Hi, I want us to bid for the framework tenders that food-reserve agencies and water utilities are putting out for their bag stores. People there still stack 25 kg bags of grain, lime and salt by hand. They need a robot arm, bolted to the floor, with an air-driven gripper that takes bags off a conveyor and builds pallets. Some stores have a sloping chute, so it must be able to tilt and turn a bag any way. Plan on 400 a year. Price weighs heavily in the scoring, but this is a mid-priced machine that has to run two shifts a day, not a cheap one.

The tenders ask for 175 kg at the tool flange, gripper included, at a reach of 2.8 m, so that stores can fit heavier tools later. It has to work all round itself, with each of the three main arm movements doing at least 80°/s. Complete with gripper it may weigh 2,000 kg at most, and it has to stand on a plinth 900 mm square. The tool flange must be ISO 9409-1-160-6-M12. It runs from our own control cabinet: 400 V servo drives, 24 V, and air at 6 bar.

Safety is judged to ISO 10218-1. If the control runs away at full speed and load, the arm must stop at the end of its travel without its structure breaking. With the drives dead, someone must still be able to free a trapped person. A bag must stay held after an emergency stop or a burst air line. The halls are dusty, so keep dust out of wiring and electronics. Whatever feeds the gripper will wear, and the store's own fitter must be able to change it without pulling out the arm's other wiring.

# The design

## What the bags and the tender ask

The load is 175 kg × 9.81 = 1.72 kN at the flange. The gripper, 75 to 95 kg by estimate, is part of it. Three cases size the arm: holding the load stretched out, swinging it, and running into the end stops at full speed.

## Layout

| Choice | Taken | Alternative | Why it loses |
|---|---|---|---|
| Movements | six axes in series | four axes, with links that keep the tool level | cannot tilt a bag off a chute |
| Shoulder balance | spring balancer | counterweight 0.6 m behind the axis | 7.3 kN m / (9.81 × 0.6) = 1,240 kg, which breaks the 2,000 kg limit |
| | | none | leaves 12.3 kN m to a 7 kN m reducer |
| Wrist drives | motors in the wrist | motors at the elbow, shafts through the forearm | saves about 200 N m of axis 3's 4,900, but fills the bore that the cables need |

The shoulder lies 320 forward of axis 1 and 780 up. The lower arm is 1,075 long, and the forearm runs 1,392 to the wrist centre, 200 above the elbow. The lower arm is cranked sideways, so that the elbow folds past it.

## Torque, axis by axis

| Axis | Ratio | Motor rpm at full speed / limit | Holding load, kN m | Rated / peak, kN m |
|---|---|---|---|---|
| 1 | 185 | 3,080 / 4,000 | none | 4.7 / 9 |
| 2 | 265 | 3,975 / 4,000 | 6.2 | 6.75 / 15.7 |
| 3 | 265 | 3,975 / 4,000 | 4.8 | 4.9 / 9 |
| 4 | 121 | 3,020 / 3,600 | 0.86 | 1.12 / 2 |
| 5 | 161 | 3,220 / 3,600 | 0.86 | 1.3 / 2 |
| 6 | 105 | 3,325 / 3,600 | 0.52 | 0.65 / 1.3 |

The wrist figures take the load's centre 300 beyond the flange (1.72 × 0.5) or 300 off axis 6. Axes 2 and 3 take it at the flange; 300 beyond, axis 2 needs 6.2 + 0.5 = 6.7, barely within its rating, and axis 3 needs 4.8 + 0.5 = 5.3, above its rating but below its peak. Axis 2 gets 30 N m × 265 × 0.85 = 6.76 kN m from its motor. Axis 3 has the same ratio, but its smaller reducer caps it at 4.9. Axes 2 and 4 take longer motors on the common flanges.

Axes 1, 2, 3 and 6 turn in their reducers' own main bearings. The forearm tube runs in two tapered roller bearings 327 apart; the load puts 1.72 × 1,666 / 327 = 8.8 kN on the front one.

## The balancer

Three nested springs pull on a shaft 170 behind axis 2. With the arm upright the pull has no lever. At +85° it is 43.2 kN × 0.168 m = 7.3 kN m. The outer spring's stress swings by 8 × 9.4 kN × 266 / (π × 28³) = 290 MPa, or about 330 with curvature, so the springs are shot-peened and preset. Neighbouring springs are wound in opposite hands.

## Stopping a runaway

- **Axis 1:** a 50 mm pin meets a lug on the base. It swings 31° either way, which makes room for ±180°. It takes a bending moment of 13 kN m, far more than the motor's peak push of 0.07 × 185 × 0.85 / 0.285 = 39 kN can cause. But the stretched, loaded arm swings with ½ × (3,750 + 2 × 0.32 × 12,300 / 9.81) × 1.745² = 6.9 kJ, drive not counted, and the pin's bending takes little over 6: it needs a thicker pin or a buffer at the lug.
- **Axis 2:** ½ × 3,750 kg m² × 1.57² = 4.6 kJ, with the inertia estimated. Each polyurethane buffer, 100 × 110 × 135, takes 5 kJ when squeezed by 54 mm. At a radius of 282 that is 11°, so the arm has 11.5° free past each end. Drive and weight add up to (15.7 + 12.3 − 7.3) × 0.19 = 3.9 kJ, too much for it.
- **Axis 3:** blocks 80 × 60 × 60 take 1.8 kJ at half squeeze, against an estimated 1.5 and (15.7 + 4.8) × 0.13 = 2.7 from drive and weight, as a runaway motor need not keep to the 9 set for it. Its 15.7 would also overload reducer 3, which bears 12.25 at most, so the drive's current needs a fixed cap. Both axes need limit switches that cut the drives without the control, and longer buffers with more free travel. Where the switches and their cams sit, and how their wires reach the cabinet, has still to be worked out.

Every motor has a spring-applied brake. Six release buttons and an enabling button, on a supply that a stop leaves live, free the axes by hand. Axes 2 and 3 can then drop, axis 3 with up to 4.8 / 1.6 = 3 kN at the flange, and from a backward lean the balancer can throw the arm forward, so a hoist and straps must hold it first. Two 2 t straps must come with each robot, and its manual must have the store keep a 1 t hoist at hand; neither is in the model yet. Slung by the forearm's waist, 0.8 m past the elbow, the arm puts 4.8 / 0.8 = 6 kN on the hoist. Whenever it leans back, a strap must also tie its elbow end to the balancer's right cheek, as the hoist then pulls too close to axis 2 to stop the throw; at 65°, with a lever of 0.68 m, that strap bears at most 7.3 / 0.68 = 10.7 kN.

## Wrist gears

Axes 4 and 5 use ground spur gears. Eccentric rings round the last pinion's bearings bring that mesh to 0.04 of backlash, so the housings' centre distances need no finer tolerance. The play left is about 1.4 and 2.8 minutes of arc.

## Gripper

Two claws of three fingers each close under the bag. Conveyor and chute need gaps for fingers 160 apart; the buyer must confirm these and the bags' sizes. Two 40 mm cylinders push each claw with 750 N apiece, for a rated 170 N m. Half a bag, 123 N, asks 32 N m even at the finger's tip, 261 mm from its shaft. A whole bag, tipped onto one claw, asks up to 64 N m. A non-return valve traps the air if the supply fails. It can't help if a line bursts between valve and cylinder, so each cylinder has a pilot-operated one too, at its shutting port. Pressure in the opening line unlocks it, through a pipe along the barrel. The claws then hold until the trapped air has leaked from 6 bar to 6 × 32 / 170 = 1.1 bar with the bag level, or to 6 × 64 / 170 = 2.3 bar with it tipped onto one claw. A button on each of these valves vents its cylinder by hand, to free caught fingers when the air is off.

## Pieces and processes

| Pieces | Material | Process, and what it asks |
|---|---|---|
| Base, frame, lower arm, housings, forearm, tilting body, balancer housing, lid and ear | ductile iron | sand casting, then machining: draft, and about 4 mm of stock on most seats |
| Gear plate, elbow dome, gear and wire covers | aluminium A356 | sand casting, milling |
| Gears and shafts of axes 4 and 5 | 16MnCr5 | turning, hobbing, case-hardening, grinding |
| Setting rings, shim, piston, hollow pin, tool flange | C45 | mostly turning; the shim is laser-cut and ground |
| Trunnions, stop pin, pivot shaft | 42CrMo4 | turning |
| Balancer springs | spring steel | hot coiling |
| Cable drums | acetal | moulding, with one slide |
| Sheet covers; gaskets | S235; foam | laser; steel-rule die |
| Gripper frame; claws | S235; S355 | sawing, laser or turning, then welding |

At 400 a year, patterns and cores pay for large hollow shapes that would otherwise be many welded plates. The lower arm's 10 mm walls make a box of about 276 × 248, which 12.3 kN m stresses to some 15 MPa.

Motors, reducers, bearings, seals, buffers, cylinders, valves and rotary union are bought.

## Cables and hose

The harness rises through axis 1's hollow reducer. At axes 1 and 5 it lies in coils that open and close round drums, so it hardly twists. At axis 4 it twists along the forearm, by 300° / 1.25 m = 240°/m, where 180 is usual for robot cable, so the cables' maker must approve it. Two sleeved branches arch over the elbow. The gripper's hose leaves the forearm's side and ends on a rotary union, so axis 6 never winds it up. Its own plug and air coupling draw out through the forearm's outlet.

A battery keeps the axes' turn counts while the cabinet is off. Gaskets of closed-cell foam seal the sheet covers.

## Assembly and service

Reducer 1 goes into the base, then the frame, motor 1, the buffers and the lower arm. Elbow and wrist are built on the bench. The balancer is closed in a press; two jacking screws unload it while its front shaft goes in or out. The rear buffer comes off before motor 1.

## Check against the brief

| Target | Verdict |
|---|---|
| 175 kg at 2.8 m | reach met: 2,797 mm to the wrist centre and 2,997 to the flange, at the +85° limit; load not shown with its centre at the flange, as axis 3's 4.82 of 4.9 kN m rests on estimated weights, which weighing must settle; missed at full stretch with it 300 beyond, where axis 3 needs 5.3 kN m against 4.9 rated |
| Tilt and turn any way | ±300°, ±120° and ±300° in the wrist; the gripper's clearance from the hose at the ends of axis 5 is to be tested |
| All round, 80°/s | ±180° met; 100, 90 and 90°/s within the motors' rpm, but lifting the stretched load at 80°/s takes 6.2 × 1.4 / 0.85 = 10.2 kW from axis 2's 6 kW motor and 4.8 × 1.4 / 0.85 = 7.9 kW from axis 3's, also of 6 kW, so their short-time curves have to be checked |
| 2,000 kg | 1,800 kg by estimate, 1,820 with a 95 kg gripper; to be weighed |
| 900 mm plinth | met: 768 × 759 over sockets and drain cap; the anchors' hold, 133 from its edge, is to be worked out |
| Tool flange | met: six M12 on 160, recess 100 H7, dowel hole 12 H7 |
| Our cabinet, 6 bar | met for 400 V, 24 V and air, which gives 170 N m against 64; its drives must give 47 A for seconds, to be asked |
| 400 a year | 8 a week suit the processes chosen; the suppliers' capacity is open |
| Runaway | axes 1 to 3 have stops, to be tested; missed at axis 1's pin, at the buffers of axes 2 and 3, and in the wrist, where axes 4 and 6 have none and axis 5's dampers are too small |
| Freeing by hand, ISO 10218-1 | to be tested, with a hoist and straps holding the arm |
| Bag held after a stop or burst line | to be tested; trapped air holds the claws down to 2.3 bar at any tilt, wherever the line bursts |
| Dust; two-shift life | dust to be tested; life missed at the elbow, where the harness bends too tightly, and to be tested elsewhere |
| Hose change | met: the hose has its own connections |
| Price | not costed; needs quotes before the bid |

The weak spots, all still open:

- Axis 3 has 2% in hand with the load's centre at the flange and none with it 300 beyond. Does the buyer need 175 kg there? Then axis 3 needs a reducer of axis 2's size, about 30 kg heavier, and axis 2, at 6.7 + 0.03 × 9.81 × 1.075 = 7 kN m, a stronger motor and a larger reducer.
- The springs reach about 700 MPa at +85° and may set; their maker must confirm them.
- The branches over the elbow flex on about 40 mm, where 58 is usual, so harness life needs a test. Their bow must grow to 58 first; the clips' places and the branches' lengths for that, over all 250° of axis 3, have still to be worked out.
- In a crash within a buffer's 5 kJ the lower arm's hollow beside the balancer sees an estimated 300 MPa, close to yield, and a small corner at the root of its stop rib about 330, just past it. That corner needs a larger radius, and the iron a named grade. At 4.6 + 3.9 = 8.5 kJ both see more and may break, so the longer buffers must push no harder than these do at 5 kJ. Their extra travel to the rear must come off the working range, as a deeper hollow would weaken the arm. Buffers are renewed after such a crash.
- Axis 5's rubber dampers take only a slow bump, and only the control limits axes 4 and 6. Axis 5 needs blocks sized for its swing, drive and weight, and axes 4 and 6 trailing stops, as ±300° exceeds a turn.

The model that follows still lacks:

- before release: limit switches, a stronger stop for axis 1, longer buffers, axis 3's current cap, wrist stops, elbow bow, a larger radius at the stop rib's root, the iron's grade, straps
- if the buyer needs 175 kg 300 beyond the flange: larger reducers 2 and 3, stronger motor 2

design.py (build123d, millimetres) builds the pieces and their assembly, and ends with product, the parts list, where each made piece names the folder of its shop programs. Its other words: bodies: what moves as one, the first standing still; joins: how the copies of a body hold; joints: a tree, each at 0 in the pose drawn; loops: pins that close a linkage; couples: gears, screws, belts and cables; followers: pushed along until they touch; springs: their two ends; order: each copy with the way it comes from, and how far; show: about six seconds of the product at work; stands: false if it is held, hung or bolted down; mounted: what a wall, door or bench holds; pushed: stays until it is moved on; yearly: how many are made in a year; spec: the ratings, loads, sizes and flows of such a product; drives: what moves each axis; tools: tool points with their payload; harnesses: wires and cables with their ends, holds and runs, cut to length. Part 1 of 6:

FILE: design.py
"""Six-axis handling robot, 175 kg at 2.8 m, with a pneumatic claw gripper for bags."""
import math
from bisect import bisect
from collections import namedtuple
from functools import cache
from itertools import accumulate

from build123d import *

# A machined feature lies on a face that looks along "out", at "level" on that axis. Its places are
# (y, z) on an X face, (x, z) on a Y face and (x, y) on a Z face. Outlines are (u, v, radius) circles.
STOCK, DRAFT = 4, 2
Holes = namedtuple("Holes", "out level spots d depth kind sink", defaults=("drill", None))  # sink: spot face (d, height)
Bore = namedtuple("Bore", "out level at d depth cored above lead", defaults=(0, 0, 0))  # cored: the hole before it
Pocket = namedtuple("Pocket", "out level at size r depth above turn", defaults=(0,))
Slot = namedtuple("Slot", "out level at size depth turn above", defaults=(0,))  # its flanks are finished to H7
Flat = namedtuple("Flat", "out level at size above", defaults=(STOCK,))
Groove = namedtuple("Groove", "out level at d width")
Turned = namedtuple("Turned", "start outside inside edge", defaults=((), 0.5))  # steps are (diameter, up to z)
BACKLASH, SET_BACKLASH = 0.08, 0.04  # of a mesh: on fixed centres, and where eccentric rings set it
Gear = namedtuple("Gear", "module teeth shift start end backlash", defaults=(BACKLASH,))  # the flanks are ground after hardening
Key = namedtuple("Key", "shaft width height length middle")  # DIN 6885 A
Drum = namedtuple("Drum", "d height flange circle bundle level tie wall", defaults=(3,))  # the bundle is strapped on at this level, tie degrees from the window
Motor = namedtuple("Motor", "size length cap flange pilot circle screw shaft reach seal rotor stator brake")
PIPE = 16.7  # ISO 7-1, R 3/8
PITCH = {3: 0.5, 4: 0.7, 5: 0.8, 6: 1, 8: 1.25, 10: 1.5, 12: 1.75, 16: 2, PIPE: 1.337, 20: 2.5, 24: 3, 30: 2}  # M30 is fine
CLEAR = {3: 3.4, 4: 4.5, 5: 5.5, 6: 6.6, 8: 9, 10: 11, 12: 13.5, 16: 17.5, 24: 28}
HEADS = {3: (5.5, 2.5), 4: (7, 3), 5: (8.5, 4), 6: (10, 5), 8: (13, 6), 10: (16, 8), 12: (18, 10), 16: (24, 14)}  # ISO 4762
PLAY, SNUG, TIGHT, DRIVEN, SHRUNK = 0.06, 0.02, 0.03, 0.08, 0.09  # interference: SNUG on bearings, TIGHT on drawn cups, DRIVEN on pins and tubes, SHRUNK on a hub put on hot
K5, N6 = 0.01, 0.05  # ISO 286: the journals of small bearings, and the ground seats of large ones
GASKET, GASKET_GAP, WASHER = 2.5, 1.6, 12  # a washer ISO 7089 M6 in each hole of a gasket stops its squeeze at 36%
DRUM_WASHERS = {6: (6.4, 18, 1.6), 4: (4.3, 9, 0.8)}  # ISO 7093 and ISO 7089: bore, outside, thickness
GAUGE_PIN, GAUGE_KEY = 10, 8  # with an axis at zero, a gauge enters two reamed holes (axes 2 and 3) or two slots (the others)
DOWEL_FLOAT = 0.5  # how far a dowel may lie off the middle of its slot
MIDDLE = (0, 0)


def polar(radius, angle, about=MIDDLE):
    return about[0] + radius * math.cos(math.radians(angle)), about[1] + radius * math.sin(math.radians(angle))


def ring(circle, count, first=0, about=MIDDLE):
    return [polar(circle / 2, first + 360 * k / count, about) for k in range(count)]


def corners(u, v, about=MIDDLE):
    return [(about[0] + a * u, about[1] + b * v) for a, b in ((1, 1), (-1, 1), (-1, -1), (1, -1))]


def oblong(u0, u1, v0, v1, r):
    return [(u1 - r, v1 - r, r), (u0 + r, v1 - r, r), (u0 + r, v0 + r, r), (u1 - r, v0 + r, r)]


def grown(circles, by):
    return [(u, v, r + by) for u, v, r in circles]


def tip(gear):
    return gear.module * (gear.teeth + 2 + 2 * gear.shift)


def spline(pinion):
    """Minor and major diameter of the spline that a pinion's teeth make where they are turned down."""
    return pinion.module * (pinion.teeth - 0.6), pinion.module * (pinion.teeth + 1)


def apart(wheel, pinion):
    return wheel.module * (wheel.teeth + pinion.teeth) / 2


def gauge_slot(out, level, at, length, depth, along):
    """along: 0 if it runs with the face's first coordinate, 1 with its second."""
    return Pocket(out, level, at, (GAUGE_KEY, length) if along else (length, GAUGE_KEY), GAUGE_KEY / 2 - 0.01, depth, 1)


def slot_and_hole(dowels):
    """A cover's seats for two dowels. The hole places it, and the slot, which points at the hole, keeps it from turning"""
    far, near = dowels.spots
    toward = math.degrees(math.atan2(near[1] - far[1], near[0] - far[0]))
    return [Slot(dowels.out, dowels.level, far, (dowels.d + 2 * DOWEL_FLOAT, dowels.d), dowels.depth + 0.5 * ("through" in dowels.kind), toward), dowels._replace(spots=[near])]


def behind_faces(stops, radii, axis, by):
    """The places that lie so far behind the middles of the stop blocks' faces."""
    return [polar(by, angle - 90 * side, polar(sum(radii) / 2, angle, axis)) for angle, side in stops]


def behind_buffer(angle, side, by, axis, across=0):
    """The place that lies so far behind the middle of a buffer's face."""
    return polar(BUFFER_AHEAD - by, angle + 90 * side, polar(BUFFER_RADIUS + across, angle, axis))


def bearing_seat(out, level, at, d, size):
    """A blind seat, with a relief under the inner ring."""
    return [Bore(out, level, at, d, size[2], lead=0.5), Bore(out, level + (size[2] if out[0] == "-" else -size[2]), at, size[1] - 8, 1)]


# ---- Axes. In each link x points forward, y to the robot's left and z up when the axes are at zero.
SHOULDER, LOWER_ARM, ELBOW_OFFSET, FOREARM, HAND = (320, 780), 1075, 200, 1392, 200
POSE = {1: -60, 2: -3, 3: 29, 4: 0, 5: 64, 6: 3}
RANGE = {1: (-180, 180), 2: (-65, 85), 3: (-180, 70), 4: (-300, 300), 5: (-120, 120), 6: (-300, 300)}
SPEED = {1: 100, 2: 90, 3: 90, 4: 150, 5: 120, 6: 190}

# ---- Motors and cable bundles
MAIN = Motor(size=160, length=290, cap=50, flange=16, pilot=130, circle=185, screw=12, shaft=32, reach=58, seal=47, rotor=80, stator=136, brake=41)
SMALL = Motor(size=110, length=215, cap=35, flange=12, pilot=80, circle=126, screw=8, shaft=22, reach=12, seal=35, rotor=55, stator=86, brake=31)
# Axes 2 and 4 hold their loads with longer motors of a larger bore, on the same flanges.
LONG_MAIN, LONG_SMALL = MAIN._replace(length=315, rotor=90, stator=148), SMALL._replace(length=250, rotor=62, stator=100)
MOTORS = {1: MAIN, 2: LONG_MAIN, 3: MAIN, 4: LONG_SMALL, 5: SMALL, 6: SMALL}
# The input gears of reducers 1 to 3 slide onto their keyed shafts, and a screw in the shaft's centre thread (DIN 332 DS M12) holds each against the shaft's end
INPUT_BORE, CENTRE_THREAD, CENTRE_ENGAGED, CENTRE_SCREW = MAIN.shaft + 0.02, Holes("+Z", MAIN.reach, [MIDDLE], 12, 28), 22, {1: 220, 2: 110, 3: 140}
CENTRE_SEAT = {axis: MAIN.reach - CENTRE_ENGAGED + length for axis, length in CENTRE_SCREW.items()}
PILOT_HEIGHT, SHANK, SHANK_DEPTH = 4, 14, 28  # the wrist motors take plug-in pinions
ANVIL_CAP = (22, 4)  # it shuts the hole in a wrist motor's cap, through which the press's anvil backs the rotor while the pinion goes in
SHAFT_SEAL_WIDTH, LIP_GRIP = 7, 0.2  # DIN 3760 A: a lip seal in each pilot keeps the gear oil out of winding and brake
SOCKET_GAP, SOCKET_HEIGHT, HEADER_GAP, HEADER_HEIGHT, HEADER_BACK = 20, 14, 9, 10, 105
TRUNK, ARM_BUNDLE, FOREARM_BUNDLE, WRIST_BUNDLE, HAND_BUNDLE, MOTOR_BUNDLE, CONDUIT = 35, 38, 22, 18, 12, 18, 28
CLIP_BAND, CLIP_WIDTH, CLIP_REACH, ABREAST, STACKED = 3, 20, 14, (1, 0), (0, 1)
GROMMET, GROMMET_DEPTH, GROMMET_SQUEEZE = 46, 14, 3

# ---- Stops of axis 2: a rib on the lower arm meets polyurethane buffers that stand on lugs of the frame. At full speed the loaded arm brings up to 4.6 kJ.
# A buffer takes 5 kJ at 240 kN, squeezed by 40%, and the arm has room to run so far past each end of its range.
BUFFER, BUFFER_CORNER, BUFFER_GAP, OVERTRAVEL = (100, 110, 135), 12, 8, 11.5  # across the rib's track, along axis 2, and long
BUFFER_RADIUS, BUFFER_Y, BUFFER_AHEAD = 282, 35, 76  # its face lies parallel to a radius, so far ahead of it
BUFFER_FOOT, BUFFER_TAB, TAB_FLOAT, TAB_SCREWS = 14, (64, 36, 8), 2, (16, 20)  # the slots in its steel foot's tab let the foot bed on the cast lug
LUG_ROWS = [(-16, 50, -55), (48, 46, -55), (190, -40, 28)]  # how far under the foot, outer side and near side, from the buffer's middle
RIB_RADII, RIB_ANGLES, RIB_STEP, RIB_WALL = (210, 248, 342), (58, 115), 40, -68  # over the step the rib clears the shoulder; the arm's wall is thick under it
# ---- Stops of axis 3: a striker cast on the elbow housing meets two polyurethane blocks, which lean on a lug of the lower arm. A block takes 1 kJ when it is squeezed by 40%, and 1.8 kJ when by half.
STOP_BLOCK, BLOCK_SCREW, BLOCK_GRIP, BLOCK_LEAD = (80, 60, 60), 44, 44, 0.5
STRIKER_RADII, STRIKER_ANGLES, STRIKER_END, BLOCK3_FLOOR = (184, 264), (25, 45), -214, -224

# ---- Base
BASE_FOOT = [(340, 255, 30), (255, 325, 30), (-255, 325, 30), (-330, 255, 30), (-330, -255, 30), (-255, -325, 30), (255, -325, 30), (340, -255, 30)]
RIB_POCKET = [(296, 17, 16), (262, 12, 16), (262, -12, 16), (296, -17, 16)]
FOOT_TOP, BASE_TOP, BASE_DRUM, BASE_ROOM, BASE_REAR, BASE_RIBS = 50, 200, 690, 640, -364, 24
R1_BOTTOM, R1_FLANGE, R1_SEAT, R1_TOP = 85, 110, 150, 215  # hollow cycloidal reducer
R1_OUTSIDE, R1_PILOT, R1_CARRIER, R1_HOLLOW = 500, 420, 380, 120
BOTTOM_RECESS, BOTTOM_PLATE, SHEET, GLIDE = 11, 686, 3, 2
PANEL_Z, PANEL, PANEL_WINDOW, PANEL_THICK, PANEL_HOLES = 70, (280, 120), (230, 80), 4, corners(128, 48)
POWER_SOCKET, SIGNAL_SOCKET, TOOL_SOCKET, AIR_SOCKET = (45, -10), (-46, -10), (-88, 15), (-88, -20)
POWER_CUTOUT, SIGNAL_HOLE, TOOL_HOLE, AIR_HOLE = (113, 36), 25, 16, 16  # the power socket is a heavy-duty housing of size 24B
BASE_CLIP, EARTH = polar(298, -100), polar(298, 146)
ANCHORS = Holes("+Z", FOOT_TOP - 2, ring(800, 4, 37.5) + ring(800, 4, 52.5), CLEAR[24], FOOT_TOP - 2, "through", (48, 3))
R1_CASE_TAPS = Holes("-Z", R1_SEAT, ring(460, 16, 11.25), 16, 28, "tap")
BOTTOM_TAPS = Holes("-Z", BOTTOM_RECESS, ring(664, 6, 30), 6, 12, "tap")
PANEL_TAPS = Holes("-X", BASE_REAR, corners(*PANEL_HOLES[0], (0, PANEL_Z)), 6, 12, "tap")
POWER_TAPS = Holes("+Z", PANEL_THICK, corners(65, 16, POWER_SOCKET), 4, PANEL_THICK, "tap through")
BASE_CLIP_TAP = Holes("-Z", 78, [BASE_CLIP], 8, 16, "tap")
EARTH_TAP = Holes("-Z", BASE_CLIP_TAP.level, [EARTH], 6, 14, "tap")
# The oil of axis 1 drains through a pipe to a cap on the base's left side
R1_DRAIN, DRAIN_PIPE, PIPE_ENGAGED = Holes("+Y", 208, [(0, 98)], PIPE, 20, "tap through", (21, 3)), 180, 10
DRAIN_HOLE = Holes("+Y", 364, R1_DRAIN.spots, 24, 47, "through", (36, 8))
BASE_CUTS = [
    Flat("-Z", 0, MIDDLE, (790, 760)),
    Bore("-Z", 0, MIDDLE, BOTTOM_PLATE + 4, BOTTOM_RECESS, BASE_ROOM - 4),
    Bore("-Z", R1_SEAT, MIDDLE, R1_OUTSIDE + 8, 0, R1_PILOT - 2 * STOCK, STOCK),
    Bore("-Z", R1_SEAT, MIDDLE, R1_PILOT, BASE_TOP - R1_SEAT + 1, R1_PILOT - 2 * STOCK, lead=1),
    *[Bore("-Z", BASE_CLIP_TAP.level, at, 42, 0, 0, STOCK) for at in (BASE_CLIP, EARTH)],
    R1_CASE_TAPS, BOTTOM_TAPS, BASE_CLIP_TAP, EARTH_TAP, ANCHORS, gauge_slot("+Z", BASE_TOP, (0, R1_PILOT / 2 + 8), 32, 4, 1),
    Flat("-X", BASE_REAR, (0, 95), (350, 210), 6),
    Pocket("-X", BASE_REAR, (0, PANEL_Z), PANEL_WINDOW, 12, 28, 0), PANEL_TAPS, DRAIN_HOLE]

# ---- Frame
NECK, NECK_BOTTOM, NECK_FLOOR, FRAME_PARTING = 420, 205, 262, 390
SHOULDER_RADIUS, SHOULDER_FACE, SHOULDER_BACK = 228, 44, 114
# One skin swells from the neck into a bowl, closes over it and rises into the shoulder. Rows: z, x from and to, y from and to, fullness (left, right), widest y
FRAME_ROWS = [(NECK_BOTTOM - STOCK, -208, 208, -208, 208, (2, 2), 0), (226, -209, 209, -209, 209, (2, 2), 0), (282, -214, 213, -217, 212, (2, 2), 0),
              (336, -244, 366, -294, 217, (2.8, 2.2), 24), (428, -256, 448, -308, 220, (4.8, 2.55), 74), (456, -150, 463, -130, 208, (4.2, 2.5), 82),
              (480, 22, 482, 12, 182, (3.8, 3.4), 86), (570, 76, 524, SHOULDER_FACE, SHOULDER_BACK, (4.6, 5), 78),
              *[(z, SHOULDER[0] - SHOULDER_RADIUS, SHOULDER[0] + SHOULDER_RADIUS, SHOULDER_FACE, SHOULDER_BACK, (5, 5), 78) for z in (660, SHOULDER[1])]]
# Its hollow, which runs on into the shoulder's root. Rows: z, x from and to, y from and to, corner radius (left, right)
BOWL_ROOM = [(NECK_FLOOR, -178, 178, -178, 178, 174, 174), (324, -204, 250, -234, 188, 168, 222), (385, -224, 360, -276, 194, 120, 282), (418, -210, 386, -236, 190, 110, 258),
             (434, -110, 392, -130, 172, 90, 200)]
ROOT_ROOM = [(420, 10, 392, -110, 166, 60, 80), (452, 14, 420, -22, 164, 60, 90), (478, 38, 436, 26, 152, 58, 64), (520, 80, 460, 52, 124, 34, 34), (560, 110, 482, 64, 100, 17, 17)]
# A needle bearing holds the pinion of axis 1 beside its teeth, and an O-ring round it closes the oil space between frame and carrier
MOTOR1, MOTOR1_SEAT, PINION1_TIP, HK5020, PINION_SEAL, SEAL_GROOVE = (-90, 120), 462, 186, (50, 58, 20), (63, 2.5), 1.9  # the drawn cup's seat is N6, as iron asks
HAND_HOLE_AT, HAND_HOLE, HAND_HOLE_TOP, DECK_COVER = (50, -125), 120, 459, 164  # a hand reaches the neck's grommet and the harness's fork
R2_OUTPUT, R2_FLANGE, R2_SEAT, R2_BACK, UPRIGHT_BACK, MOTOR2_SEAT = -10, 10, 50, 130, 110, 162  # cycloidal reducer
R2_OUTSIDE, R2_PILOT, R2_CARRIER = 400, 300, 280
TRUNNION, BALANCER_Y, CHEEK_GAP, CHEEK, CHEEK_TOP = (-370, 645), -150, 198, 50, 80
# A cheek sweeps from its trunnion down, forward and inward into the bowl: its corners seen from the side, and from above about the balancer's middle
CHEEK_REAR, CHEEK_FRONT, CHEEK_CROWN, CHEEK_EDGE, CHEEK_BLEND = TRUNNION[0] - CHEEK_TOP, TRUNNION[0] + CHEEK_TOP, TRUNNION[1] + CHEEK_TOP, 22, 36
CHEEK_SIDE = [(CHEEK_FRONT, CHEEK_CROWN, 78), (CHEEK_REAR, CHEEK_CROWN, 78), (CHEEK_REAR, 484, 100), (-245, 450, 220), (-20, 320, 0), (40, 410, 0), (CHEEK_FRONT, 570, 60)]
CHEEK_PLAN = [(-460, CHEEK_GAP, 0), (-285, CHEEK_GAP, 70), (50, -22, 0), (50, 60, 0), (-250, CHEEK_GAP + CHEEK - 2, 200), (-460, CHEEK_GAP + CHEEK - 2, 0)]
TRUNNION_SEAT, TRUNNION_BODY, TRUNNION_FLANGE, GE40 = 232, 50, 100, (40, 62, 28, 22)
BAY_TOP, BAY_FACE, BAY_BACK = 572, 232, 128  # service bay
BAY = oblong(5, 320, 364, BAY_TOP, 18)
BAY_MIDDLE, BAY_OPENING, BAY_COVER, BAY_HOLES = (190, 480), (204, 140), (240, 176), corners(111, 79)
BOARD_AT, BOARD, BOARD_HOLES, SPACER, LAMINATE = (190, 506), (180, 76), corners(84, 32), 12, 1.6
BRAKE_UP, BRAKE_BOARD, BRAKE_HOLES = 34, (130, 56), corners(59, 22)
BOARD_CORNER, BOARD_HEADERS, BRAKE_HEADER = 3, {"J1": (58, 18), "J2": (21, 18), "J3": (-16, 18), "J4": (-44, 4), "J5": (-62, 2)}, (-36, 16)  # Micro-Fit 3.0: x, pins
BRAKE_AMPS = {1: 1, 2: 1, 3: 1, 4: 0.5, 5: 0.5, 6: 0.5}
BUTTONS, BUTTON_HOLE, SWITCH_HEIGHT, PLUNGER_GAP = [*[(18 * k - 45, 16) for k in range(6)], (45, -16)], 12, 5, 0.4  # one for each axis, and one that enables them
GUARD, GUARD_THICK, GUARD_HOLE = (134, 62), 4, 18
BATTERY_CLIP, BATTERY = (50, -11), (34, 62)
ARM_EXITS, ARM_EXIT_TOP, MOTOR1_EXIT, MOTOR2_EXIT = [(248, -188), (190, -190)], 464, (52, 172), (42, 480)
STOP_X, STOP_PIVOT, STOP_MOUTH, STOP_PIN, STOP_AXLE = 285, 362, 318, 50, 25  # the pin bends at 13 kN m, and takes over 6 kJ before it clears the lug
STOP_SWING, STOP_POCKET, STOP_DEPTH, STOP_RELIEF = 31, (STOP_PIN + 2, 112), 78, (STOP_PIN + 8, 150)
AXLE_LENGTH, AXLE_SEAT = 100, 20  # the shoulder lies in both walls: the bending pin's 195 kN shear it with 200 MPa
AXLE_END = STOP_X - STOP_POCKET[0] / 2 - AXLE_SEAT
# The trunk crosses axis 1 untwisted, in a coil that lies on a glide disc and opens and closes round a drum under the reducer's carrier
TRUNK_DRUM, TRUNK_WINDOW = Drum(d=134, height=72, flange=180, circle=160, bundle=TRUNK, level=27, tie=52), 60
TRUNK_DRUM_TAPS = Holes("-Z", R1_BOTTOM, ring(TRUNK_DRUM.circle, 3, TRUNK_WINDOW), 6, 14)
TUBE_COLLAR = (128, 4)  # caught between frame and reducer
STOPS2 = [(angle - end - side * BLOCK_LEAD, side) for angle, end, side in zip(RIB_ANGLES, RANGE[2][::-1], (1, -1))]  # each buffer's angle, and which way it looks
LUG_FACE, RIB_TOP, LUG_UNDER = BUFFER_Y - BUFFER[1] / 2, BUFFER_Y + BUFFER[1] / 2, BUFFER[2] + BUFFER_FOOT
GAUGE2_RADIUS = 228
R1_CARRIER_TAPS = Holes("-Z", R1_TOP, [s for k in range(5) for s in ring(290, 3, 35 + 16 * k)], 16, 34, "tap")
MOTOR1_TAPS = Holes("+Z", MOTOR1_SEAT, ring(MAIN.circle, 4, 45, MOTOR1), 12, 22, "tap")
MOTOR2_TAPS = Holes("+Y", MOTOR2_SEAT, ring(MAIN.circle, 4, 45, SHOULDER), 12, 22, "tap")
R2_CASE_HOLES = Holes("+Y", UPRIGHT_BACK - 2, ring(372, 16, 11.25, SHOULDER), CLEAR[16], UPRIGHT_BACK - 2 - R2_SEAT, "through", (28, 11))
NECK_PLUG = Holes("+Y", 182, [(MOTOR1[0], 248)], 16, 34, "tap through", (25, 18))
FRAME_PLUGS = Holes("+Y", MOTOR2_SEAT, ring(236, 2, 90, SHOULDER), 16, 32, "tap through")
BUFFER_TAPS = Holes("-Y", LUG_FACE + 2 * BUFFER_TAB[2], [behind_buffer(*stop, LUG_UNDER + TAB_SCREWS[1], SHOULDER, k * TAB_SCREWS[0]) for stop in STOPS2 for k in (1, -1)], 8, 16, "tap")
TAB_SEATS = [Pocket("-Y", LUG_FACE, behind_buffer(angle, side, LUG_UNDER + 14, SHOULDER), (BUFFER_TAB[0] + 0.6, BUFFER_TAB[1] + 18), 11, 2 * BUFFER_TAB[2], 1, angle) for angle, side in STOPS2]
FRAME_GAUGE = Holes("-Y", R2_SEAT - STOCK, [polar(GAUGE2_RADIUS, 90, SHOULDER)], GAUGE_PIN, 46, "ream through")
DECK_HOLES = ring(142, 4, 45)
DECK_TAPS = Holes("+Z", HAND_HOLE_TOP, corners(*DECK_HOLES[0], HAND_HOLE_AT), 6, 12, "tap")
TRUNNION_TAPS = [Holes(out, BALANCER_Y + side * TRUNNION_SEAT, ring(76, 4, 45, TRUNNION), 8, 14, "tap") for out, side in (("-Y", -1), ("+Y", 1))]
HEEL_TAPS = [Holes(out, BALANCER_Y + side * (CHEEK_GAP + CHEEK + 6), [(-356, 502)], 12, 22, "tap", (48, STOCK)) for out, side in (("-Y", -1), ("+Y", 1))]  # a boss at the heel of each cheek
BAY_TAPS = Holes("+Y", BAY_FACE, corners(*BAY_HOLES[0], BAY_MIDDLE), 6, 12, "tap")
BOARD_TAPS = Holes("+Y", BAY_BACK, corners(*BOARD_HOLES[0], BOARD_AT), 3, 8, "tap", (10, 3))
STOP_AXLE_HOLE = Holes("+X", AXLE_END + AXLE_LENGTH - 3, [(0, STOP_PIVOT)], STOP_AXLE, 0, "drill", (38, STOCK))
STOP_AXLE_TAP = Holes("+X", AXLE_END, STOP_AXLE_HOLE.spots, 20, 30, "tap", (STOP_AXLE, AXLE_LENGTH - 3))
FRAME_CUTS = [
    Bore("-Z", NECK_BOTTOM, MIDDLE, NECK + 10, 0, R1_CARRIER - 2 * STOCK, STOCK),
    Bore("-Z", NECK_BOTTOM, MIDDLE, R1_CARRIER, R1_TOP - NECK_BOTTOM, 108, lead=1),
    Bore("-Z", R1_TOP, MIDDLE, *TUBE_COLLAR, 108), Bore("-Z", R1_TOP + TUBE_COLLAR[1], MIDDLE, 116, NECK_FLOOR - R1_TOP - 3, 108, lead=1), R1_CARRIER_TAPS,
    Bore("-Z", R1_TOP, MOTOR1, HK5020[1] - TIGHT, HK5020[2] + 2, HK5020[1] - 2 * STOCK, lead=0.5), gauge_slot("-Z", NECK_BOTTOM, (0, NECK / 2 - 2), 24, 6, 1),
    Pocket("-Z", STOP_MOUTH - 28, (STOP_X, 0), STOP_RELIEF, 11, 28, 0), Pocket("-Z", STOP_MOUTH, (STOP_X, 0), STOP_POCKET, 11, STOP_DEPTH, 0),
    Pocket("+Z", MOTOR1_SEAT, MOTOR1, (172, 172), 26, 0, STOCK), Bore("+Z", MOTOR1_SEAT, MOTOR1, MAIN.pilot, 6, 64, lead=1), MOTOR1_TAPS,
    Bore("+Z", HAND_HOLE_TOP, HAND_HOLE_AT, DECK_COVER + 6, 0, HAND_HOLE, 12), DECK_TAPS,
    Bore("-Y", R2_SEAT, SHOULDER, R2_OUTSIDE + 4, 0, R2_PILOT - 2 * STOCK, 14),
    Bore("-Y", R2_SEAT, SHOULDER, R2_PILOT, 32, R2_PILOT - 2 * STOCK, lead=1), *TAB_SEATS, BUFFER_TAPS, FRAME_GAUGE,
    Bore("+Y", MOTOR2_SEAT, SHOULDER, 336, 0, 100, STOCK), Bore("+Y", MOTOR2_SEAT, SHOULDER, MAIN.pilot, 6, 100, lead=1),
    MOTOR2_TAPS, R2_CASE_HOLES, FRAME_PLUGS, NECK_PLUG,
    Flat("+Y", BAY_FACE, (162, 468), (330, 218)), BAY_TAPS, BOARD_TAPS,
    *[cut for taps in TRUNNION_TAPS for cut in (Bore(taps.out, taps.level, TRUNNION, TRUNNION_FLANGE + 2, 0, 0, STOCK),
                                                Bore(taps.out, taps.level, TRUNNION, TRUNNION_BODY, 36, lead=1), taps)],
    *HEEL_TAPS, STOP_AXLE_HOLE, STOP_AXLE_TAP]
CABLE_TUBE = Turned(R1_BOTTOM, [(119, R1_TOP), (TUBE_COLLAR[0] - 1, R1_TOP + TUBE_COLLAR[1]), (116 + DRIVEN, NECK_FLOOR)],
                    [(104, NECK_FLOOR - GROMMET_DEPTH), (GROMMET, NECK_FLOOR)], 1)
SWING_PIN = Turned(-140, [(STOP_PIN, 24)], edge=3)
SWING_PIN_HOLE = Holes("+X", STOP_PIN / 2, [MIDDLE], STOP_AXLE, STOP_PIN, "ream through")
SHOULDER_SCREW = Turned(-27, [(STOP_AXLE_TAP.d, 0), (STOP_AXLE - PLAY, AXLE_LENGTH), (36, AXLE_LENGTH + 16)])  # ISO 7379

# ---- Balancer: x runs from the trunnions to the ear
CAN_BORE, CAN_REAR, CAN_FLOOR, CAN_NOSE, CAN_BOSS, LID = 330, -130, 335, 385, 194, 24
CAN_PROFILE = [(0, CAN_REAR - 11), (186, CAN_REAR - STOCK), (186, CAN_REAR + 32), (180, CAN_REAR + 40), (180, 268), (186, 274), (186, 306), (178, 322), (160, 326),
               (156, 350), (122, 356), (116, 370), (70, 374), (62, CAN_NOSE + STOCK), (0, CAN_NOSE + 7)]
# At the rear end of the overtravel the housing lies in a hollow of the lower arm's back, and its front rim in a groove of the deck. Outlines about its axis
ARM_HOLLOW, HOLLOW_WALL, DECK_GROOVE = [(428, 60, 40), (306, 150, 40), (-150, 150, 40), (-150, 60, 40)], 12, [(304, 160, 30), (276, 160, 30)]
CRANK, ROD, EAR_WIDTH, EAR_RADIUS, EAR_NECK, EAR_BEARING = 170, 60, 44, 62, 105, (50, 90, 23)
CRANK_ANGLE = math.degrees(math.atan2(SHOULDER[1] - TRUNNION[1], SHOULDER[0] - TRUNNION[0]))
PIVOT = polar(CRANK, 180 + CRANK_ANGLE)
PISTON_BACK, PISTON_FACE, GUIDE, RING_SEAT = -657, -639, 30, 72  # from the ear's eye
# Three nested springs pull 21 to 43 kN. They are hot-coiled to EN 13906-1, shot-peened and preset
SPRINGS = {"outer": dict(wire=28, outer=294, active_coils=6, free_length=620), "middle": dict(wire=23, outer=232, active_coils=7.5, free_length=615),
           "inner": dict(wire=19, outer=180, active_coils=9.5, free_length=575)}
SPRING_SEATS = {"outer": PISTON_FACE, "middle": PISTON_FACE, "inner": PISTON_FACE + 6}  # the inner one stands on a step of the piston, which centres the middle one
ROD_BUSH = (GUIDE, 34, 30)
LID_SEAT, PISTON_HUB, GE40_SEAT = 310, PISTON_BACK + 42, (GE40[2] + GE40[3]) / 2
LID_TAPS = Holes("-X", CAN_REAR, ring(340, 8, 22.5), 12, 22, "tap")
CAN_CUTS = [
    Bore("-X", CAN_REAR, MIDDLE, 380, 0, 300, 7), Bore("-X", CAN_REAR, MIDDLE, LID_SEAT, 8, 300, lead=1), LID_TAPS,
    Bore("+X", CAN_NOSE, MIDDLE, 140, 0, 64, 7), Bore("+X", CAN_NOSE, MIDDLE, RING_SEAT, 38, 64, lead=1),
    Groove("+X", CAN_NOSE - 8, MIDDLE, 75, 2.65),  # DIN 472, 72
    *[cut for out, side in (("-Y", -1), ("+Y", 1)) for cut in (Bore(out, side * CAN_BOSS, MIDDLE, 116, 0, 0, STOCK), Bore(out, side * CAN_BOSS, MIDDLE, GE40[1] - SNUG, GE40_SEAT, lead=1),
                                                               Bore(out, side * (CAN_BOSS - GE40_SEAT), MIDDLE, 54, 4))],
    Holes("+Z", 184, [(290, 0)], 12, 18, "tap", (28, 3))]
LID_HOLES = Holes("-X", CAN_REAR - 11, LID_TAPS.spots, CLEAR[12], 11, "through", (22, 14))
# Two jacking screws in place of the lid's plugs push the piston forward, so that the pivot shaft goes in and comes out unloaded
LID_JACKS = Holes("-X", CAN_REAR - LID + 2, ring(200, 2), 16, LID + 2, "tap through", (25, 3))
LID_CUTS = [Flat("+X", CAN_REAR + 4, MIDDLE, (380, 380)), Bore("+X", CAN_REAR + 4, MIDDLE, 400, 4, 5 * PLAY - LID_SEAT),
            Holes("+X", CAN_REAR + 4, [MIDDLE], 20, 26, "tap"), LID_HOLES, LID_JACKS]  # a negative "cored" is a spigot that stays
GUIDE_ROD = Turned(CAN_REAR - 18, [(20, CAN_REAR - 1), (16, CAN_REAR + 4), (GUIDE - TIGHT, CAN_REAR + 245)], edge=1)
PISTON_ROD = Turned(PISTON_BACK, [(52, PISTON_HUB - 5), (49, PISTON_HUB), (ROD, -EAR_NECK), (27, 5 - EAR_NECK), (30, 36 - EAR_NECK)],
                    [(ROD_BUSH[1], PISTON_BACK + ROD_BUSH[2]), (32, PISTON_BACK + 250), (0, 36 - EAR_NECK)], 1)
ROD_VENT = Holes("+X", ROD / 2, [(0, PISTON_BACK + 244)], 5, 15, "through")
PISTON = Turned(PISTON_BACK, [(294, PISTON_FACE), (182, SPRING_SEATS["inner"]), (138, PISTON_HUB)], [(52, PISTON_HUB)], 1)
GUIDE_RING = Turned(CAN_NOSE - 38, [(RING_SEAT - PLAY, CAN_NOSE - 8)], [(ROD + 0.1, CAN_NOSE - 8)])
TRUNNION_PIN = Turned(CAN_BOSS - GE40[2], [(GE40[0] + SNUG, CAN_BOSS + 0.2), (TRUNNION_BODY - PLAY, TRUNNION_SEAT), (TRUNNION_FLANGE, TRUNNION_SEAT + 8)],
                      [(0, TRUNNION_SEAT - 16), (10.2, TRUNNION_SEAT - 10), (12, TRUNNION_SEAT + 8)], 1)  # M12 pulling thread
TRUNNION_HOLES = Holes("+Z", TRUNNION_SEAT + 8, ring(76, 4, 45), CLEAR[8], 8, "through")
EAR_OUTLINE = [(0, 0, EAR_RADIUS), (8 - STOCK - EAR_NECK, 24, 8), (8 - STOCK - EAR_NECK, -24, 8)]
EAR_CUTS = [Flat("+Y", EAR_WIDTH / 2, (-24, 0), (176, 128)), Bore("+Y", EAR_WIDTH / 2, MIDDLE, EAR_BEARING[1] - SNUG, EAR_WIDTH + 1, lead=1), Flat("-Y", -EAR_WIDTH / 2, (-24, 0), (176, 128)),
            Flat("-X", -EAR_NECK, MIDDLE, (50, 80)), Holes("-X", -EAR_NECK, [MIDDLE], 30, 40, "tap")]
PIVOT_FACE, PIVOT_SEAT, SPACER_WIDTH, EAR_SEAL = -124, 48, 14.5, (60, EAR_BEARING[1], 8)
EAR_SPACER = Turned(EAR_BEARING[2] / 2, [(EAR_SEAL[0], EAR_BEARING[2] / 2 + SPACER_WIDTH)], [(EAR_BEARING[0] + 0.1, EAR_BEARING[2] / 2 + SPACER_WIDTH)])
PIVOT_SHAFT = Turned(-92, [(PIVOT_SEAT + DRIVEN, -24), (EAR_BEARING[0] + SNUG, 26), (66, 34)], [(0, 5), (17.5, 12), (20, 34)], 1)  # M20 pulling thread

# ---- Lower arm. Rows: z, rear x, front x, inner y, outer y, and the front facet's width in x and in y
ARM_ROWS = [(20, -135, 156, -42, -278, 92, 76), (170, -126, 155, -37, -280, 86, 78), (330, -120, 156, -38, -286, 76, 82), (535, -143, 170, -86, -316, 66, 84),
            (750, -156, 186, -168, -366, 62, 92), (910, -163, 174, -212, -390, 48, 72), (1000, -165, 167, -227, -372, 42, 44), (1075, -165, 165, -230, -346, 40, 26)]
ARM_HEAD, ARM_CROWN, ARM_EDGE, ARM_WALL = 165, -286, 24, 10
FOOT_ROWS = [(-305, -128, -26, -98, 98, 4, 0), (-190, -140, -24, -112, 112, 4, 0), (-90, -172, -22, -160, 160, 4.5, 0), (0, -188, -22, -174, 172, 5, 0),
             (90, -196, -24, -150, 164, 5, 0), (230, -200, -48, -100, 135, 5, 0)]  # z, y from and to, x from and to, fullness, parting
STEP_Z, STEP_SLOPE, EAR_RELIEF = 115, 20, -82
ROD_RELIEF = [(44, -320), (EAR_RELIEF, -104)]  # the balancer's rod crosses the heel at the front end of the overtravel
ELBOW, HEAD_POCKET, HEAD_FLOOR, CORE_HOLE = (0, LOWER_ARM), 252, -256, (0, -205)
R3_OUTPUT, R3_FLANGE, R3_SEAT, R3_STEP, R3_BACK, MOTOR3_SEAT = -220, -190, -160, -127, -102, -20  # cycloidal reducer
R3_OUTSIDE, R3_PILOT, R3_CARRIER, R3_TAIL = 340, 284, 250, 236
GAUGE3_RADIUS, LUG3_TOP = 200, BLOCK3_FLOOR + STOP_BLOCK[2]
STOPS3 = [(angle - end - side * BLOCK_LEAD, side) for angle, end, side in zip(STRIKER_ANGLES, RANGE[3][::-1], (1, -1))]
FOOT_CLIP, HEAD_CLIP = (22, 62), (8, LOWER_ARM - 42)
R2_CARRIER_TAPS = Holes("+Y", R2_OUTPUT, ring(210, 16, 11.25), 16, 30, "tap")
R3_CARRIER_HOLES = Holes("-Y", HEAD_FLOOR + 2, ring(200, 12, 15, ELBOW), CLEAR[16], R3_OUTPUT - HEAD_FLOOR - 2, "through", (28, 3))
ARM_GAUGES = [Holes("+Y", RIB_STEP, [(0, GAUGE2_RADIUS)], GAUGE_PIN, 16, "ream"), Holes("+Y", LUG3_TOP - 2, [polar(GAUGE3_RADIUS, -90, ELBOW)], GAUGE_PIN, 16, "ream", (18, 4))]
BLOCK3_TAPS = Holes("+Y", BLOCK3_FLOOR, behind_faces(STOPS3, STRIKER_RADII, ELBOW, BLOCK_SCREW), 10, 18, "tap")
BLOCK3_SEATS = [Pocket("+Y", LUG3_TOP, at, (STOP_BLOCK[0] + 24, 2 * STOP_BLOCK[1]), 11, STOP_BLOCK[2], 1, -angle) for at, (angle, side) in zip(behind_faces(STOPS3, STRIKER_RADII, ELBOW, 0), STOPS3)]
FOOT_CLIP_TAP = Holes("-Y", -208, [FOOT_CLIP], 8, 16, "tap", (48, STOCK))
HEAD_CLIP_TAP = Holes("-Y", -296, [HEAD_CLIP], 8, 16, "tap", (48, STOCK))
PIVOT_LOCK = Holes("-X", PIVOT[0] - 44, [(-85, PIVOT[1])], 10, 22, "tap through", (18, 8))
ARM_PAD_TAP, PAD_GRIP = Holes("+X", 181, [(-255, 700)], 8, 11, "tap", (60, 7)), 11
ARM_BOSS_TAPS = Holes("-Y", -386, [(-100, 823), (12, 823)], 8, 10, "tap", (46, STOCK))  # for the user's equipment
ARM_LOW_BOSS_TAP = ARM_BOSS_TAPS._replace(level=-328, spots=[(-96, 525)])
ARM_SIDE_TAPS = [Holes("-Y", y, [(-86, z)], 6, 12, "tap through", (11, 9)) for y, z in ((-381, 863), (-377.5, 841))]

ARM_CUTS = [
    Bore("+Y", R2_OUTPUT + 6, MIDDLE, 324, 0, 0, 6), Bore("+Y", R2_OUTPUT + 6, MIDDLE, R2_CARRIER, 6, lead=1), R2_CARRIER_TAPS,
    Bore("+Y", R3_OUTPUT + 6, ELBOW, 310, 0, 0, 11), Bore("+Y", R3_OUTPUT + 6, ELBOW, R3_CARRIER, 6, lead=1), *ARM_GAUGES,
    *BLOCK3_SEATS, BLOCK3_TAPS, R3_CARRIER_HOLES, FOOT_CLIP_TAP, HEAD_CLIP_TAP, ARM_BOSS_TAPS, ARM_LOW_BOSS_TAP, *ARM_SIDE_TAPS,
    Bore("-Y", PIVOT_FACE, PIVOT, 80, 0, PIVOT_SEAT - 2 * STOCK, STOCK), Bore("-Y", PIVOT_FACE, PIVOT, PIVOT_SEAT, 70, PIVOT_SEAT - 2 * STOCK, lead=1), PIVOT_LOCK, ARM_PAD_TAP]

# ---- Elbow housing and the gears of axis 4 inside
AXIS4 = (0, ELBOW_OFFSET)
WHEEL4, PINION4B = Gear(2.5, 100, -0.4, -152, -117, SET_BACKLASH), Gear(2.5, 12, 0.4, -182, -96, SET_BACKLASH)
WHEEL4B, PINION4 = Gear(1.25, 174, -0.4, -178, -164), Gear(1.25, 12, 0.4, -180, -162)
COUNTER4_ANGLE, MOTOR4_ANGLE = 28, -40
COUNTER4 = polar(apart(WHEEL4, PINION4B), COUNTER4_ANGLE, AXIS4)
MOTOR4 = polar(apart(WHEEL4B, PINION4), MOTOR4_ANGLE, COUNTER4)
GEAR_CASE = [(*MOTOR4, 82), (*COUNTER4, 136), (10, 252, 128), (*AXIS4, 156), (150, 122, 68)]
GEAR_ROOM = [(*MOTOR4, 52), (*COUNTER4, 114), (*AXIS4, 133), (145, 130, 48)]
CASE_REAR, CASE_FRONT, MOTOR4_SEAT, NOSE, GEAR_PLATE = -182, -62, -76, 290, 20
BARREL_ROWS = [(-110, 88, 374, -146, 140, 2.2, 0), (-20, 87, 369, -140, 136, 2.2, 0), (90, 87, 348, -128, 126, 2.1, 0), (170, 86, 326, -120, 120, 2, 0),
               (250, 84, 318, -117, 117, 2, 0)]  # x, z from and to, y from and to, fullness, parting
FRONT_BEARING, REAR_BEARING, NOSE_SEAL, GUIDE_SEAL = (150, 210, 38), (140, 190, 32), (180, 210, 15), (55, 100, 10)
FRONT_BEARING_AT, REAR_BEARING_AT, TUBE_END, LOCKNUT = 234, -90, -160, (135, 175, 22)
LOCK_WASHER, LOCK_TAB = (135, 160, 2), (14, 5)  # DIN 5406, MB27
NJ205, NJ202, HK1212, TILT_BEARING, TILT_SEAL = (25, 52, 15), (15, 35, 11), (12, 18, 12), (101.6, 134.94, 15.88), (100, 120, 7)
# Both bearings of the last pinions of axes 4 and 5 sit in eccentric rings. A trial with slip rings finds the turn that leaves SET_BACKLASH,
# and the rings are pressed in with their marks at that turn. Axis 4 is left with 1.4 and axis 5 with 2.8 minutes of play
SETTING_RING, ECCENTRIC = 62, 0.2
RING_BORE = NJ205[1] + 0.03  # pressing closes it to the bearing's size; of its C3 clearance the bearing keeps 0.02 to 0.05
RING_BLANK = Turned(0, [(SETTING_RING + N6, NJ205[2])], [(NJ205[1] - 3 * ECCENTRIC, NJ205[2])], 0.8)
RING_MARK = Holes("+Z", NJ205[2], [(-(SETTING_RING + NJ205[1]) / 4, 0)], 2, NJ205[2], "through")
RING4 = polar(ECCENTRIC, COUNTER4_ANGLE - 90, COUNTER4)
CASE_RIM = [polar(145, a, AXIS4) for a in (140, 180, 220, 262)] + [(130, 68), polar(68, -25, MOTOR4)] + [polar(125, a, COUNTER4) for a in (15, 55, 95)] + [(-15, 366)]
CASE_DOWELS = Holes("-X", CASE_REAR, [polar(145, 200, AXIS4), polar(125, 35, COUNTER4)], 8, 12, "ream")
CASE_TAPS = Holes("-X", CASE_REAR, CASE_RIM, 6, 15, "tap")
R3_CASE_TAPS = Holes("-Y", R3_SEAT, ring(312, 16, 11.25), 12, 23, "tap")
DRUM_PLUGS = Holes("+Y", R3_BACK + 28, [polar(106, -90), polar(106, 0)], 16, 27, "tap through", (25, 3))
MOTOR3_TAPS = Holes("+Y", MOTOR3_SEAT, ring(MAIN.circle, 4, 45), 12, 22, "tap")
MOTOR4_TAPS = Holes("+X", MOTOR4_SEAT, ring(SMALL.circle, 4, 45, MOTOR4), 8, 15, "tap")
ELBOW_PLUGS = Holes("+X", MOTOR4_SEAT, [(178, 322), (170, 124)], 16, 34, "tap through", (28, 12))
CREST_CLIP_TAP = Holes("+Z", ELBOW_OFFSET + 134, [(200, 0)], 8, 15, "tap", (48, STOCK))
TOP_PAD = Pocket("+Z", ELBOW_OFFSET + 172, (24, 0), (112, 148), 11, 0, STOCK)  # for the user's equipment
TOP_PAD_TAPS = Holes("+Z", TOP_PAD.level, corners(36, 52, TOP_PAD.at), 8, 14, "tap")
FLANK_CLIP_TAP = Holes("+Y", 136, [(205, 150)], 8, 15, "tap", (48, STOCK))
ELBOW_GAUGE = Holes("-Y", R3_SEAT + 2, [(0, -GAUGE3_RADIUS)], GAUGE_PIN, 24, "ream through")
CAGE_ROOMS = [Bore("-X", REAR_BEARING_AT + REAR_BEARING[2], AXIS4, 178, 11, 172), Bore("+X", FRONT_BEARING_AT, AXIS4, 194, 8, 172)]  # the shoulders touch the cups only
TUBE_SEATS = [Bore("-X", -96, AXIS4, REAR_BEARING[1] - N6, 96 + REAR_BEARING_AT + REAR_BEARING[2], 172, 1, 1),
              Bore("+X", NOSE, AXIS4, FRONT_BEARING[1] - N6, NOSE - FRONT_BEARING_AT, 172, lead=1)]
ELBOW_CUTS = [
    Bore("-Y", R3_SEAT, MIDDLE, R3_OUTSIDE + 14, 0, R3_PILOT - 2 * STOCK, STOCK), Bore("-Y", R3_SEAT, MIDDLE, R3_PILOT, 35, R3_TAIL, lead=1), R3_CASE_TAPS, ELBOW_GAUGE,
    Pocket("+Y", MOTOR3_SEAT, MIDDLE, (MAIN.size + 2, MAIN.size + 2), 24, 0, STOCK), Bore("+Y", MOTOR3_SEAT, MIDDLE, MAIN.pilot, 6, 100, lead=1), MOTOR3_TAPS, DRUM_PLUGS, FLANK_CLIP_TAP,
    Flat("-X", CASE_REAR, (69, 225), (460, 370), 6), TUBE_SEATS[0], CAGE_ROOMS[0],
    Bore("-X", PINION4B.end, COUNTER4, SETTING_RING + 20, 0, 0, 13), *bearing_seat("-X", PINION4B.end, RING4, SETTING_RING, NJ205), CASE_TAPS, CASE_DOWELS,
    Bore("+X", NOSE, AXIS4, 260, 0, 200, 6), TUBE_SEATS[1], CAGE_ROOMS[1], gauge_slot("+X", NOSE, (122, ELBOW_OFFSET), 24, 5, 0),
    Pocket("+X", MOTOR4_SEAT, MOTOR4, (114, 114), 11, 0, 10), Bore("+X", MOTOR4_SEAT, MOTOR4, SMALL.pilot, 6, lead=1),
    Bore("+X", MOTOR4_SEAT - 6, MOTOR4, 30, 28), MOTOR4_TAPS, ELBOW_PLUGS, CREST_CLIP_TAP, TOP_PAD, TOP_PAD_TAPS]
PLATE_BACK = CASE_REAR - GEAR_PLATE
PLATE_HOLES = Holes("-X", PLATE_BACK + 7, CASE_RIM[::2], CLEAR[6], 13, "through", (11, 7))
NEEDLE_SEAT = Bore("+X", CASE_REAR, MOTOR4, HK1212[1] - TIGHT, HK1212[2] + 1, lead=0.5)  # the drawn cup's seat is R6, as aluminium asks
PLATE_CUTS = [
    Flat("-X", PLATE_BACK, (69, 225), (460, 370)), PLATE_HOLES, Holes("-X", PLATE_BACK, CASE_RIM[1::2], CLEAR[6], GEAR_PLATE, "through"),
    Flat("+X", CASE_REAR, (69, 225), (460, 370)), Bore("+X", CASE_REAR, AXIS4, 56, GEAR_PLATE + 0.5, lead=0.5),
    *bearing_seat("+X", CASE_REAR, RING4, SETTING_RING, NJ205), *slot_and_hole(CASE_DOWELS._replace(out="+X")), NEEDLE_SEAT]
DOME, DOME_HEIGHT, DOME_FLANGE, COVER_WALL, DOME_ENTRY = [(122, 256, 112), (0, 202, 126)], 108, 7, 6, (PLATE_BACK - 36, 20)
DOME_SILL = 70
DOME_HOLES = Holes("-X", PLATE_BACK - DOME_FLANGE, CASE_RIM[1::2], CLEAR[6], DOME_FLANGE, "through", (13, 2))
DOME_SLOT = Pocket("+X", PLATE_BACK, (DOME_ENTRY[1], DOME_SILL - 4), (GROMMET, 76), 11, PLATE_BACK - DOME_ENTRY[0], 0)  # open to the rim: the dome goes on over the laid harness
DOME_CUTS = [Flat("+X", PLATE_BACK, (69, 225), (460, 370)), DOME_HOLES, Bore("-Z", DOME_SILL, DOME_ENTRY, GROMMET, 34, above=2), DOME_SLOT]
KEY4 = Key(130, 20, 12, 40, -137.5)  # it places the hot wheel; the shrink fit carries 3700 N m without it
WHEEL4_BLANK = Turned(TUBE_END + 2, [(180, WHEEL4.start), (tip(WHEEL4), WHEEL4.end), (180, WHEEL4.end + 1)], [(KEY4.shaft, WHEEL4.end + 1)])
WHEEL4B_BLANK = Turned(-180, [(44, WHEEL4B.start), (tip(WHEEL4B), WHEEL4B.end), (44, -160)], [(spline(PINION4B)[0], -160)])
COUNTER4_BLANK = Turned(CASE_REAR - NJ205[2], [(NJ205[0] + K5, CASE_REAR), (28, WHEEL4B_BLANK.start), (spline(PINION4B)[1] + N6, -160), (tip(PINION4B), PINION4B.end - 2),
                                               (32, PINION4B.end), (NJ205[0] + K5, PINION4B.end + NJ205[2])])
PINION4_BLANK = Turned(CASE_REAR - HK1212[2] + 1, [(HK1212[0], PINION4.start), (tip(PINION4), PINION4.end), (12.5, -146), (20, MOTOR4_SEAT - SMALL.reach),
                                                   (SHANK + SNUG, MOTOR4_SEAT - SMALL.reach + SHANK_DEPTH)])
GUIDE_TUBE = Turned(PLATE_BACK - 4, [(66, PLATE_BACK), (56 + DRIVEN, CASE_REAR), (GUIDE_SEAL[0], TUBE_END + 20)], [(GROMMET, TUBE_END + 20)], 1)

# ---- Forearm: z runs along axis 4
TUBE, TUBE_FLANGE, FLANGE_THICK, TUBE_FRONT, EXTENDER, SPIGOT = 180, 234, 24, 700, 250, 150
WRIST_REAR = TUBE_FRONT + EXTENDER - FOREARM
FLANGE_RING = ring(206, 12, 15)
TUBE_TURNED = Turned(TUBE_END, [(KEY4.shaft + SHRUNK, WHEEL4.end + 1), (LOCKNUT[0], REAR_BEARING_AT - 4), (132, REAR_BEARING_AT + 1), (REAR_BEARING[0] + N6, -50), (144, FRONT_BEARING_AT - 4),
                                (FRONT_BEARING[0] + N6, FRONT_BEARING_AT + FRONT_BEARING[2]), (168, NOSE - 16), (TUBE, TUBE_FRONT - FLANGE_THICK), (TUBE_FLANGE, TUBE_FRONT)],
                     [(GUIDE_SEAL[1], TUBE_END + GUIDE_SEAL[2]), (0, TUBE_FRONT - 8), (SPIGOT, TUBE_FRONT)], 1)
TUBE_ROOM = [(0, TUBE_END - 20), (46, TUBE_END - 20), (46, -40), (56, 0), (56, 280), (71, 320), (71, TUBE_FRONT + 20), (0, TUBE_FRONT + 20)]
TAB_SLOT = Pocket("+X", LOCKNUT[0] / 2, (0, TUBE_END + 34), (16, 86), 7.99, LOCK_TAB[1] + 0.5, 3)
HOSE_EXIT, SPARE_EXIT, TUBE_FLAT, OUTLET, OUTLET_THICK, OUTLET_HEIGHT, OUTLET_HOLES = 420, 530, 84, 62, 5, 22, corners(24, 24)
OUTLET_TAPS = Holes("-X", -TUBE_FLAT, [(u, z + v) for z in (HOSE_EXIT, SPARE_EXIT) for u, v in OUTLET_HOLES], 5, 9, "tap")
TUBE_CUTS = [*[cut for z in (HOSE_EXIT, SPARE_EXIT) for cut in (Pocket("-X", -TUBE_FLAT, (0, z), (88, OUTLET + 4), 11, 0, 7), Bore("-X", -TUBE_FLAT, (0, z), GROMMET, 20))], OUTLET_TAPS]
TUBE_GAUGE = gauge_slot("+X", TUBE / 2, (0, NOSE + 20), 28, 4, 1)
EXTENDER_FRONT = TUBE_FRONT + EXTENDER
EXTENDER_WAIST = [(TUBE_FLANGE / 2, 742), (84, 782), (88, 850), (TUBE_FLANGE / 2, EXTENDER_FRONT - 12)]
# The wrist's spigot lies inside its ring of screws, so that they clamp face on face; a dowel clocks it
EXTENDER_BORE, EXTENDER_EYE, WRIST_SPIGOT, WRIST_RING, WRIST_PIN, WRIST_BACK_WALL = 144, 80, 96, ring(122, 12, 15), (0, 100), 28
EXTENDER_ENDS = Turned(TUBE_FRONT - 6, [(SPIGOT - PLAY, TUBE_FRONT), (TUBE_FLANGE, EXTENDER_FRONT), (WRIST_SPIGOT - PLAY, EXTENDER_FRONT + 6)], edge=1)
EXTENDER_HOLES = Holes("-Z", EXTENDER_FRONT - FLANGE_THICK, WRIST_RING, CLEAR[12], 0, "drill", (20, 3))
TUBE_HOLES = Holes("+Z", TUBE_FRONT, FLANGE_RING, CLEAR[12], FLANGE_THICK, "through")
EXTENDER_POST_TAP = Holes("+Y", 114, [(0, 722)], 12, 18, "tap", (24, 4))
EXTENDER_CUTS = [Holes("-Z", TUBE_FRONT, FLANGE_RING, 12, 24, "tap"), EXTENDER_HOLES, TUBE_HOLES._replace(level=EXTENDER_FRONT, spots=WRIST_RING),
                 Holes("+Z", EXTENDER_FRONT, [WRIST_PIN], 10, 14, "ream"), EXTENDER_POST_TAP]
POST_HEIGHT = 150
HOSE_POST = Turned(-16, [(12, -4), (9.5, 0), (20, POST_HEIGHT)], [(0, POST_HEIGHT - 21), (6.8, POST_HEIGHT - 16), (8, POST_HEIGHT)])

# ---- Wrist, about the wrist centre
WRIST_ROWS = [(WRIST_REAR - 12, -117, 117, -117, 117, 2, 0), (-425, -118, 116, -120, 132, 2.1, 0), (-365, -117, 110, -138, 205, (4.5, 2.8), 0), (-280, -117, 108, -168, 220, (6, 3.6), 0),
              (-130, -129, 117, -182, 220, (6, 5.5), 0), (-10, -134, 122, -184, 220, 6, 0), (122, -134, 122, -184, 220, 6, 0)]  # as the barrel's rows
WRIST_WALL, FORK, CHEEK_FLOOR, GEAR_FACE, WIRE_FLOOR, WIRE_FACE, COVER, GEAR_ROOF, WIRE_DOME = 10, 98, 123, 168, -111, -140, 20, 190, 40
THROAT = [(-156, 34), (-156, -34), (-220, -145), (150, -145), (150, 145), (-220, 145)]
MOTOR_PLATE_THICK = 15
MOTOR_PLATE_TOP = CHEEK_FLOOR + MOTOR_PLATE_THICK
# At 1300 N m the flanks of the last two meshes bear 1360 MPa.
WHEEL5, PINION5B = Gear(4, 43, -0.4, 125, 163, SET_BACKLASH), Gear(4, 13, 0.4, 125, 187, SET_BACKLASH)
WHEEL5B, PINION5C = Gear(2, 84, -0.4, 165, 187), Gear(2, 13, 0.4, 141, 188)
WHEEL5C, PINION5 = Gear(1.25, 98, -0.5, 141, 155), Gear(1.25, 13, 0.5, CHEEK_FLOOR + SMALL.reach, 156)
SHAFT5B = (-apart(WHEEL5, PINION5B), 0)
SHAFT5C = (SHAFT5B[0] - apart(WHEEL5B, PINION5C), 0)
MOTOR5 = (SHAFT5C[0] - apart(WHEEL5C, PINION5), 0)
RING5 = polar(ECCENTRIC, -90, SHAFT5B)
GEAR_CHAMBER = [(0, 0, 92), (*SHAFT5B, 89), (-330, 62, 16), (-342, 16, 16), (-342, -16, 16), (-330, -62, 16), (*SHAFT5B, 89)]
GEAR_COVER, GEAR_BULGE = grown(GEAR_CHAMBER, 18), [(*SHAFT5B, 90), (*SHAFT5C, 28)]
WIRE_CHAMBER = [(0, 0, 88), (-212, -4, 58)]
WIRE_COVER = grown(WIRE_CHAMBER, 21)
PLATE_BEARING = (-apart(WHEEL5C, PINION5), 0)
MOTOR_PLATE = [[(50, 62, 12), (-50, 62, 12), (*PLATE_BEARING, 27), (-50, -62, 12), (50, -62, 12)], oblong(40, 74, -24, 24, 10)]  # its nose shuts the way in for the sockets
GEAR_COVER_TAPS = Holes("+Y", GEAR_FACE, [(u, side * v) for u, v in (polar(101, 25), polar(101, 75), (-60, 99), (-170, 95), (-300, 88)) for side in (1, -1)] + [(-367, 0)], 6, 14, "tap")
GEAR_COVER_DOWELS = Holes("+Y", GEAR_FACE, [(-20, 100), (-220, -92)], 8, 12, "ream")
WIRE_COVER_TAPS = Holes("-Y", WIRE_FACE, [*[polar(98, a) for a in (90, 30, -30, -90)], (-130, 78), (-130, -83), (-280, -4)], 6, 14, "tap")
CHEEK_CLIP_TAP = Holes("-Y", WIRE_FACE, [(-96, -44)], 8, 15, "tap")
MOTOR_PLATE_TAPS = Holes("+Y", CHEEK_FLOOR, corners(44, 66, MOTOR5), 6, 12, "tap")
MOTOR_PLATE_DOWELS = Holes("+Y", CHEEK_FLOOR, ring(132, 2, 90, MOTOR5), 8, 12, "ream")
WRIST_PIN_HOLE = Holes("-X", WRIST_REAR, [WRIST_PIN], 10, 14, "ream")
TILT_SHOULDER = CHEEK_FLOOR - TILT_BEARING[2]
TILT_SEATS = {out: Bore(out, side * CHEEK_FLOOR, MIDDLE, TILT_BEARING[1] - N6, TILT_BEARING[2], 112, lead=0.5) for out, side in (("+Y", 1), ("-Y", -1))}
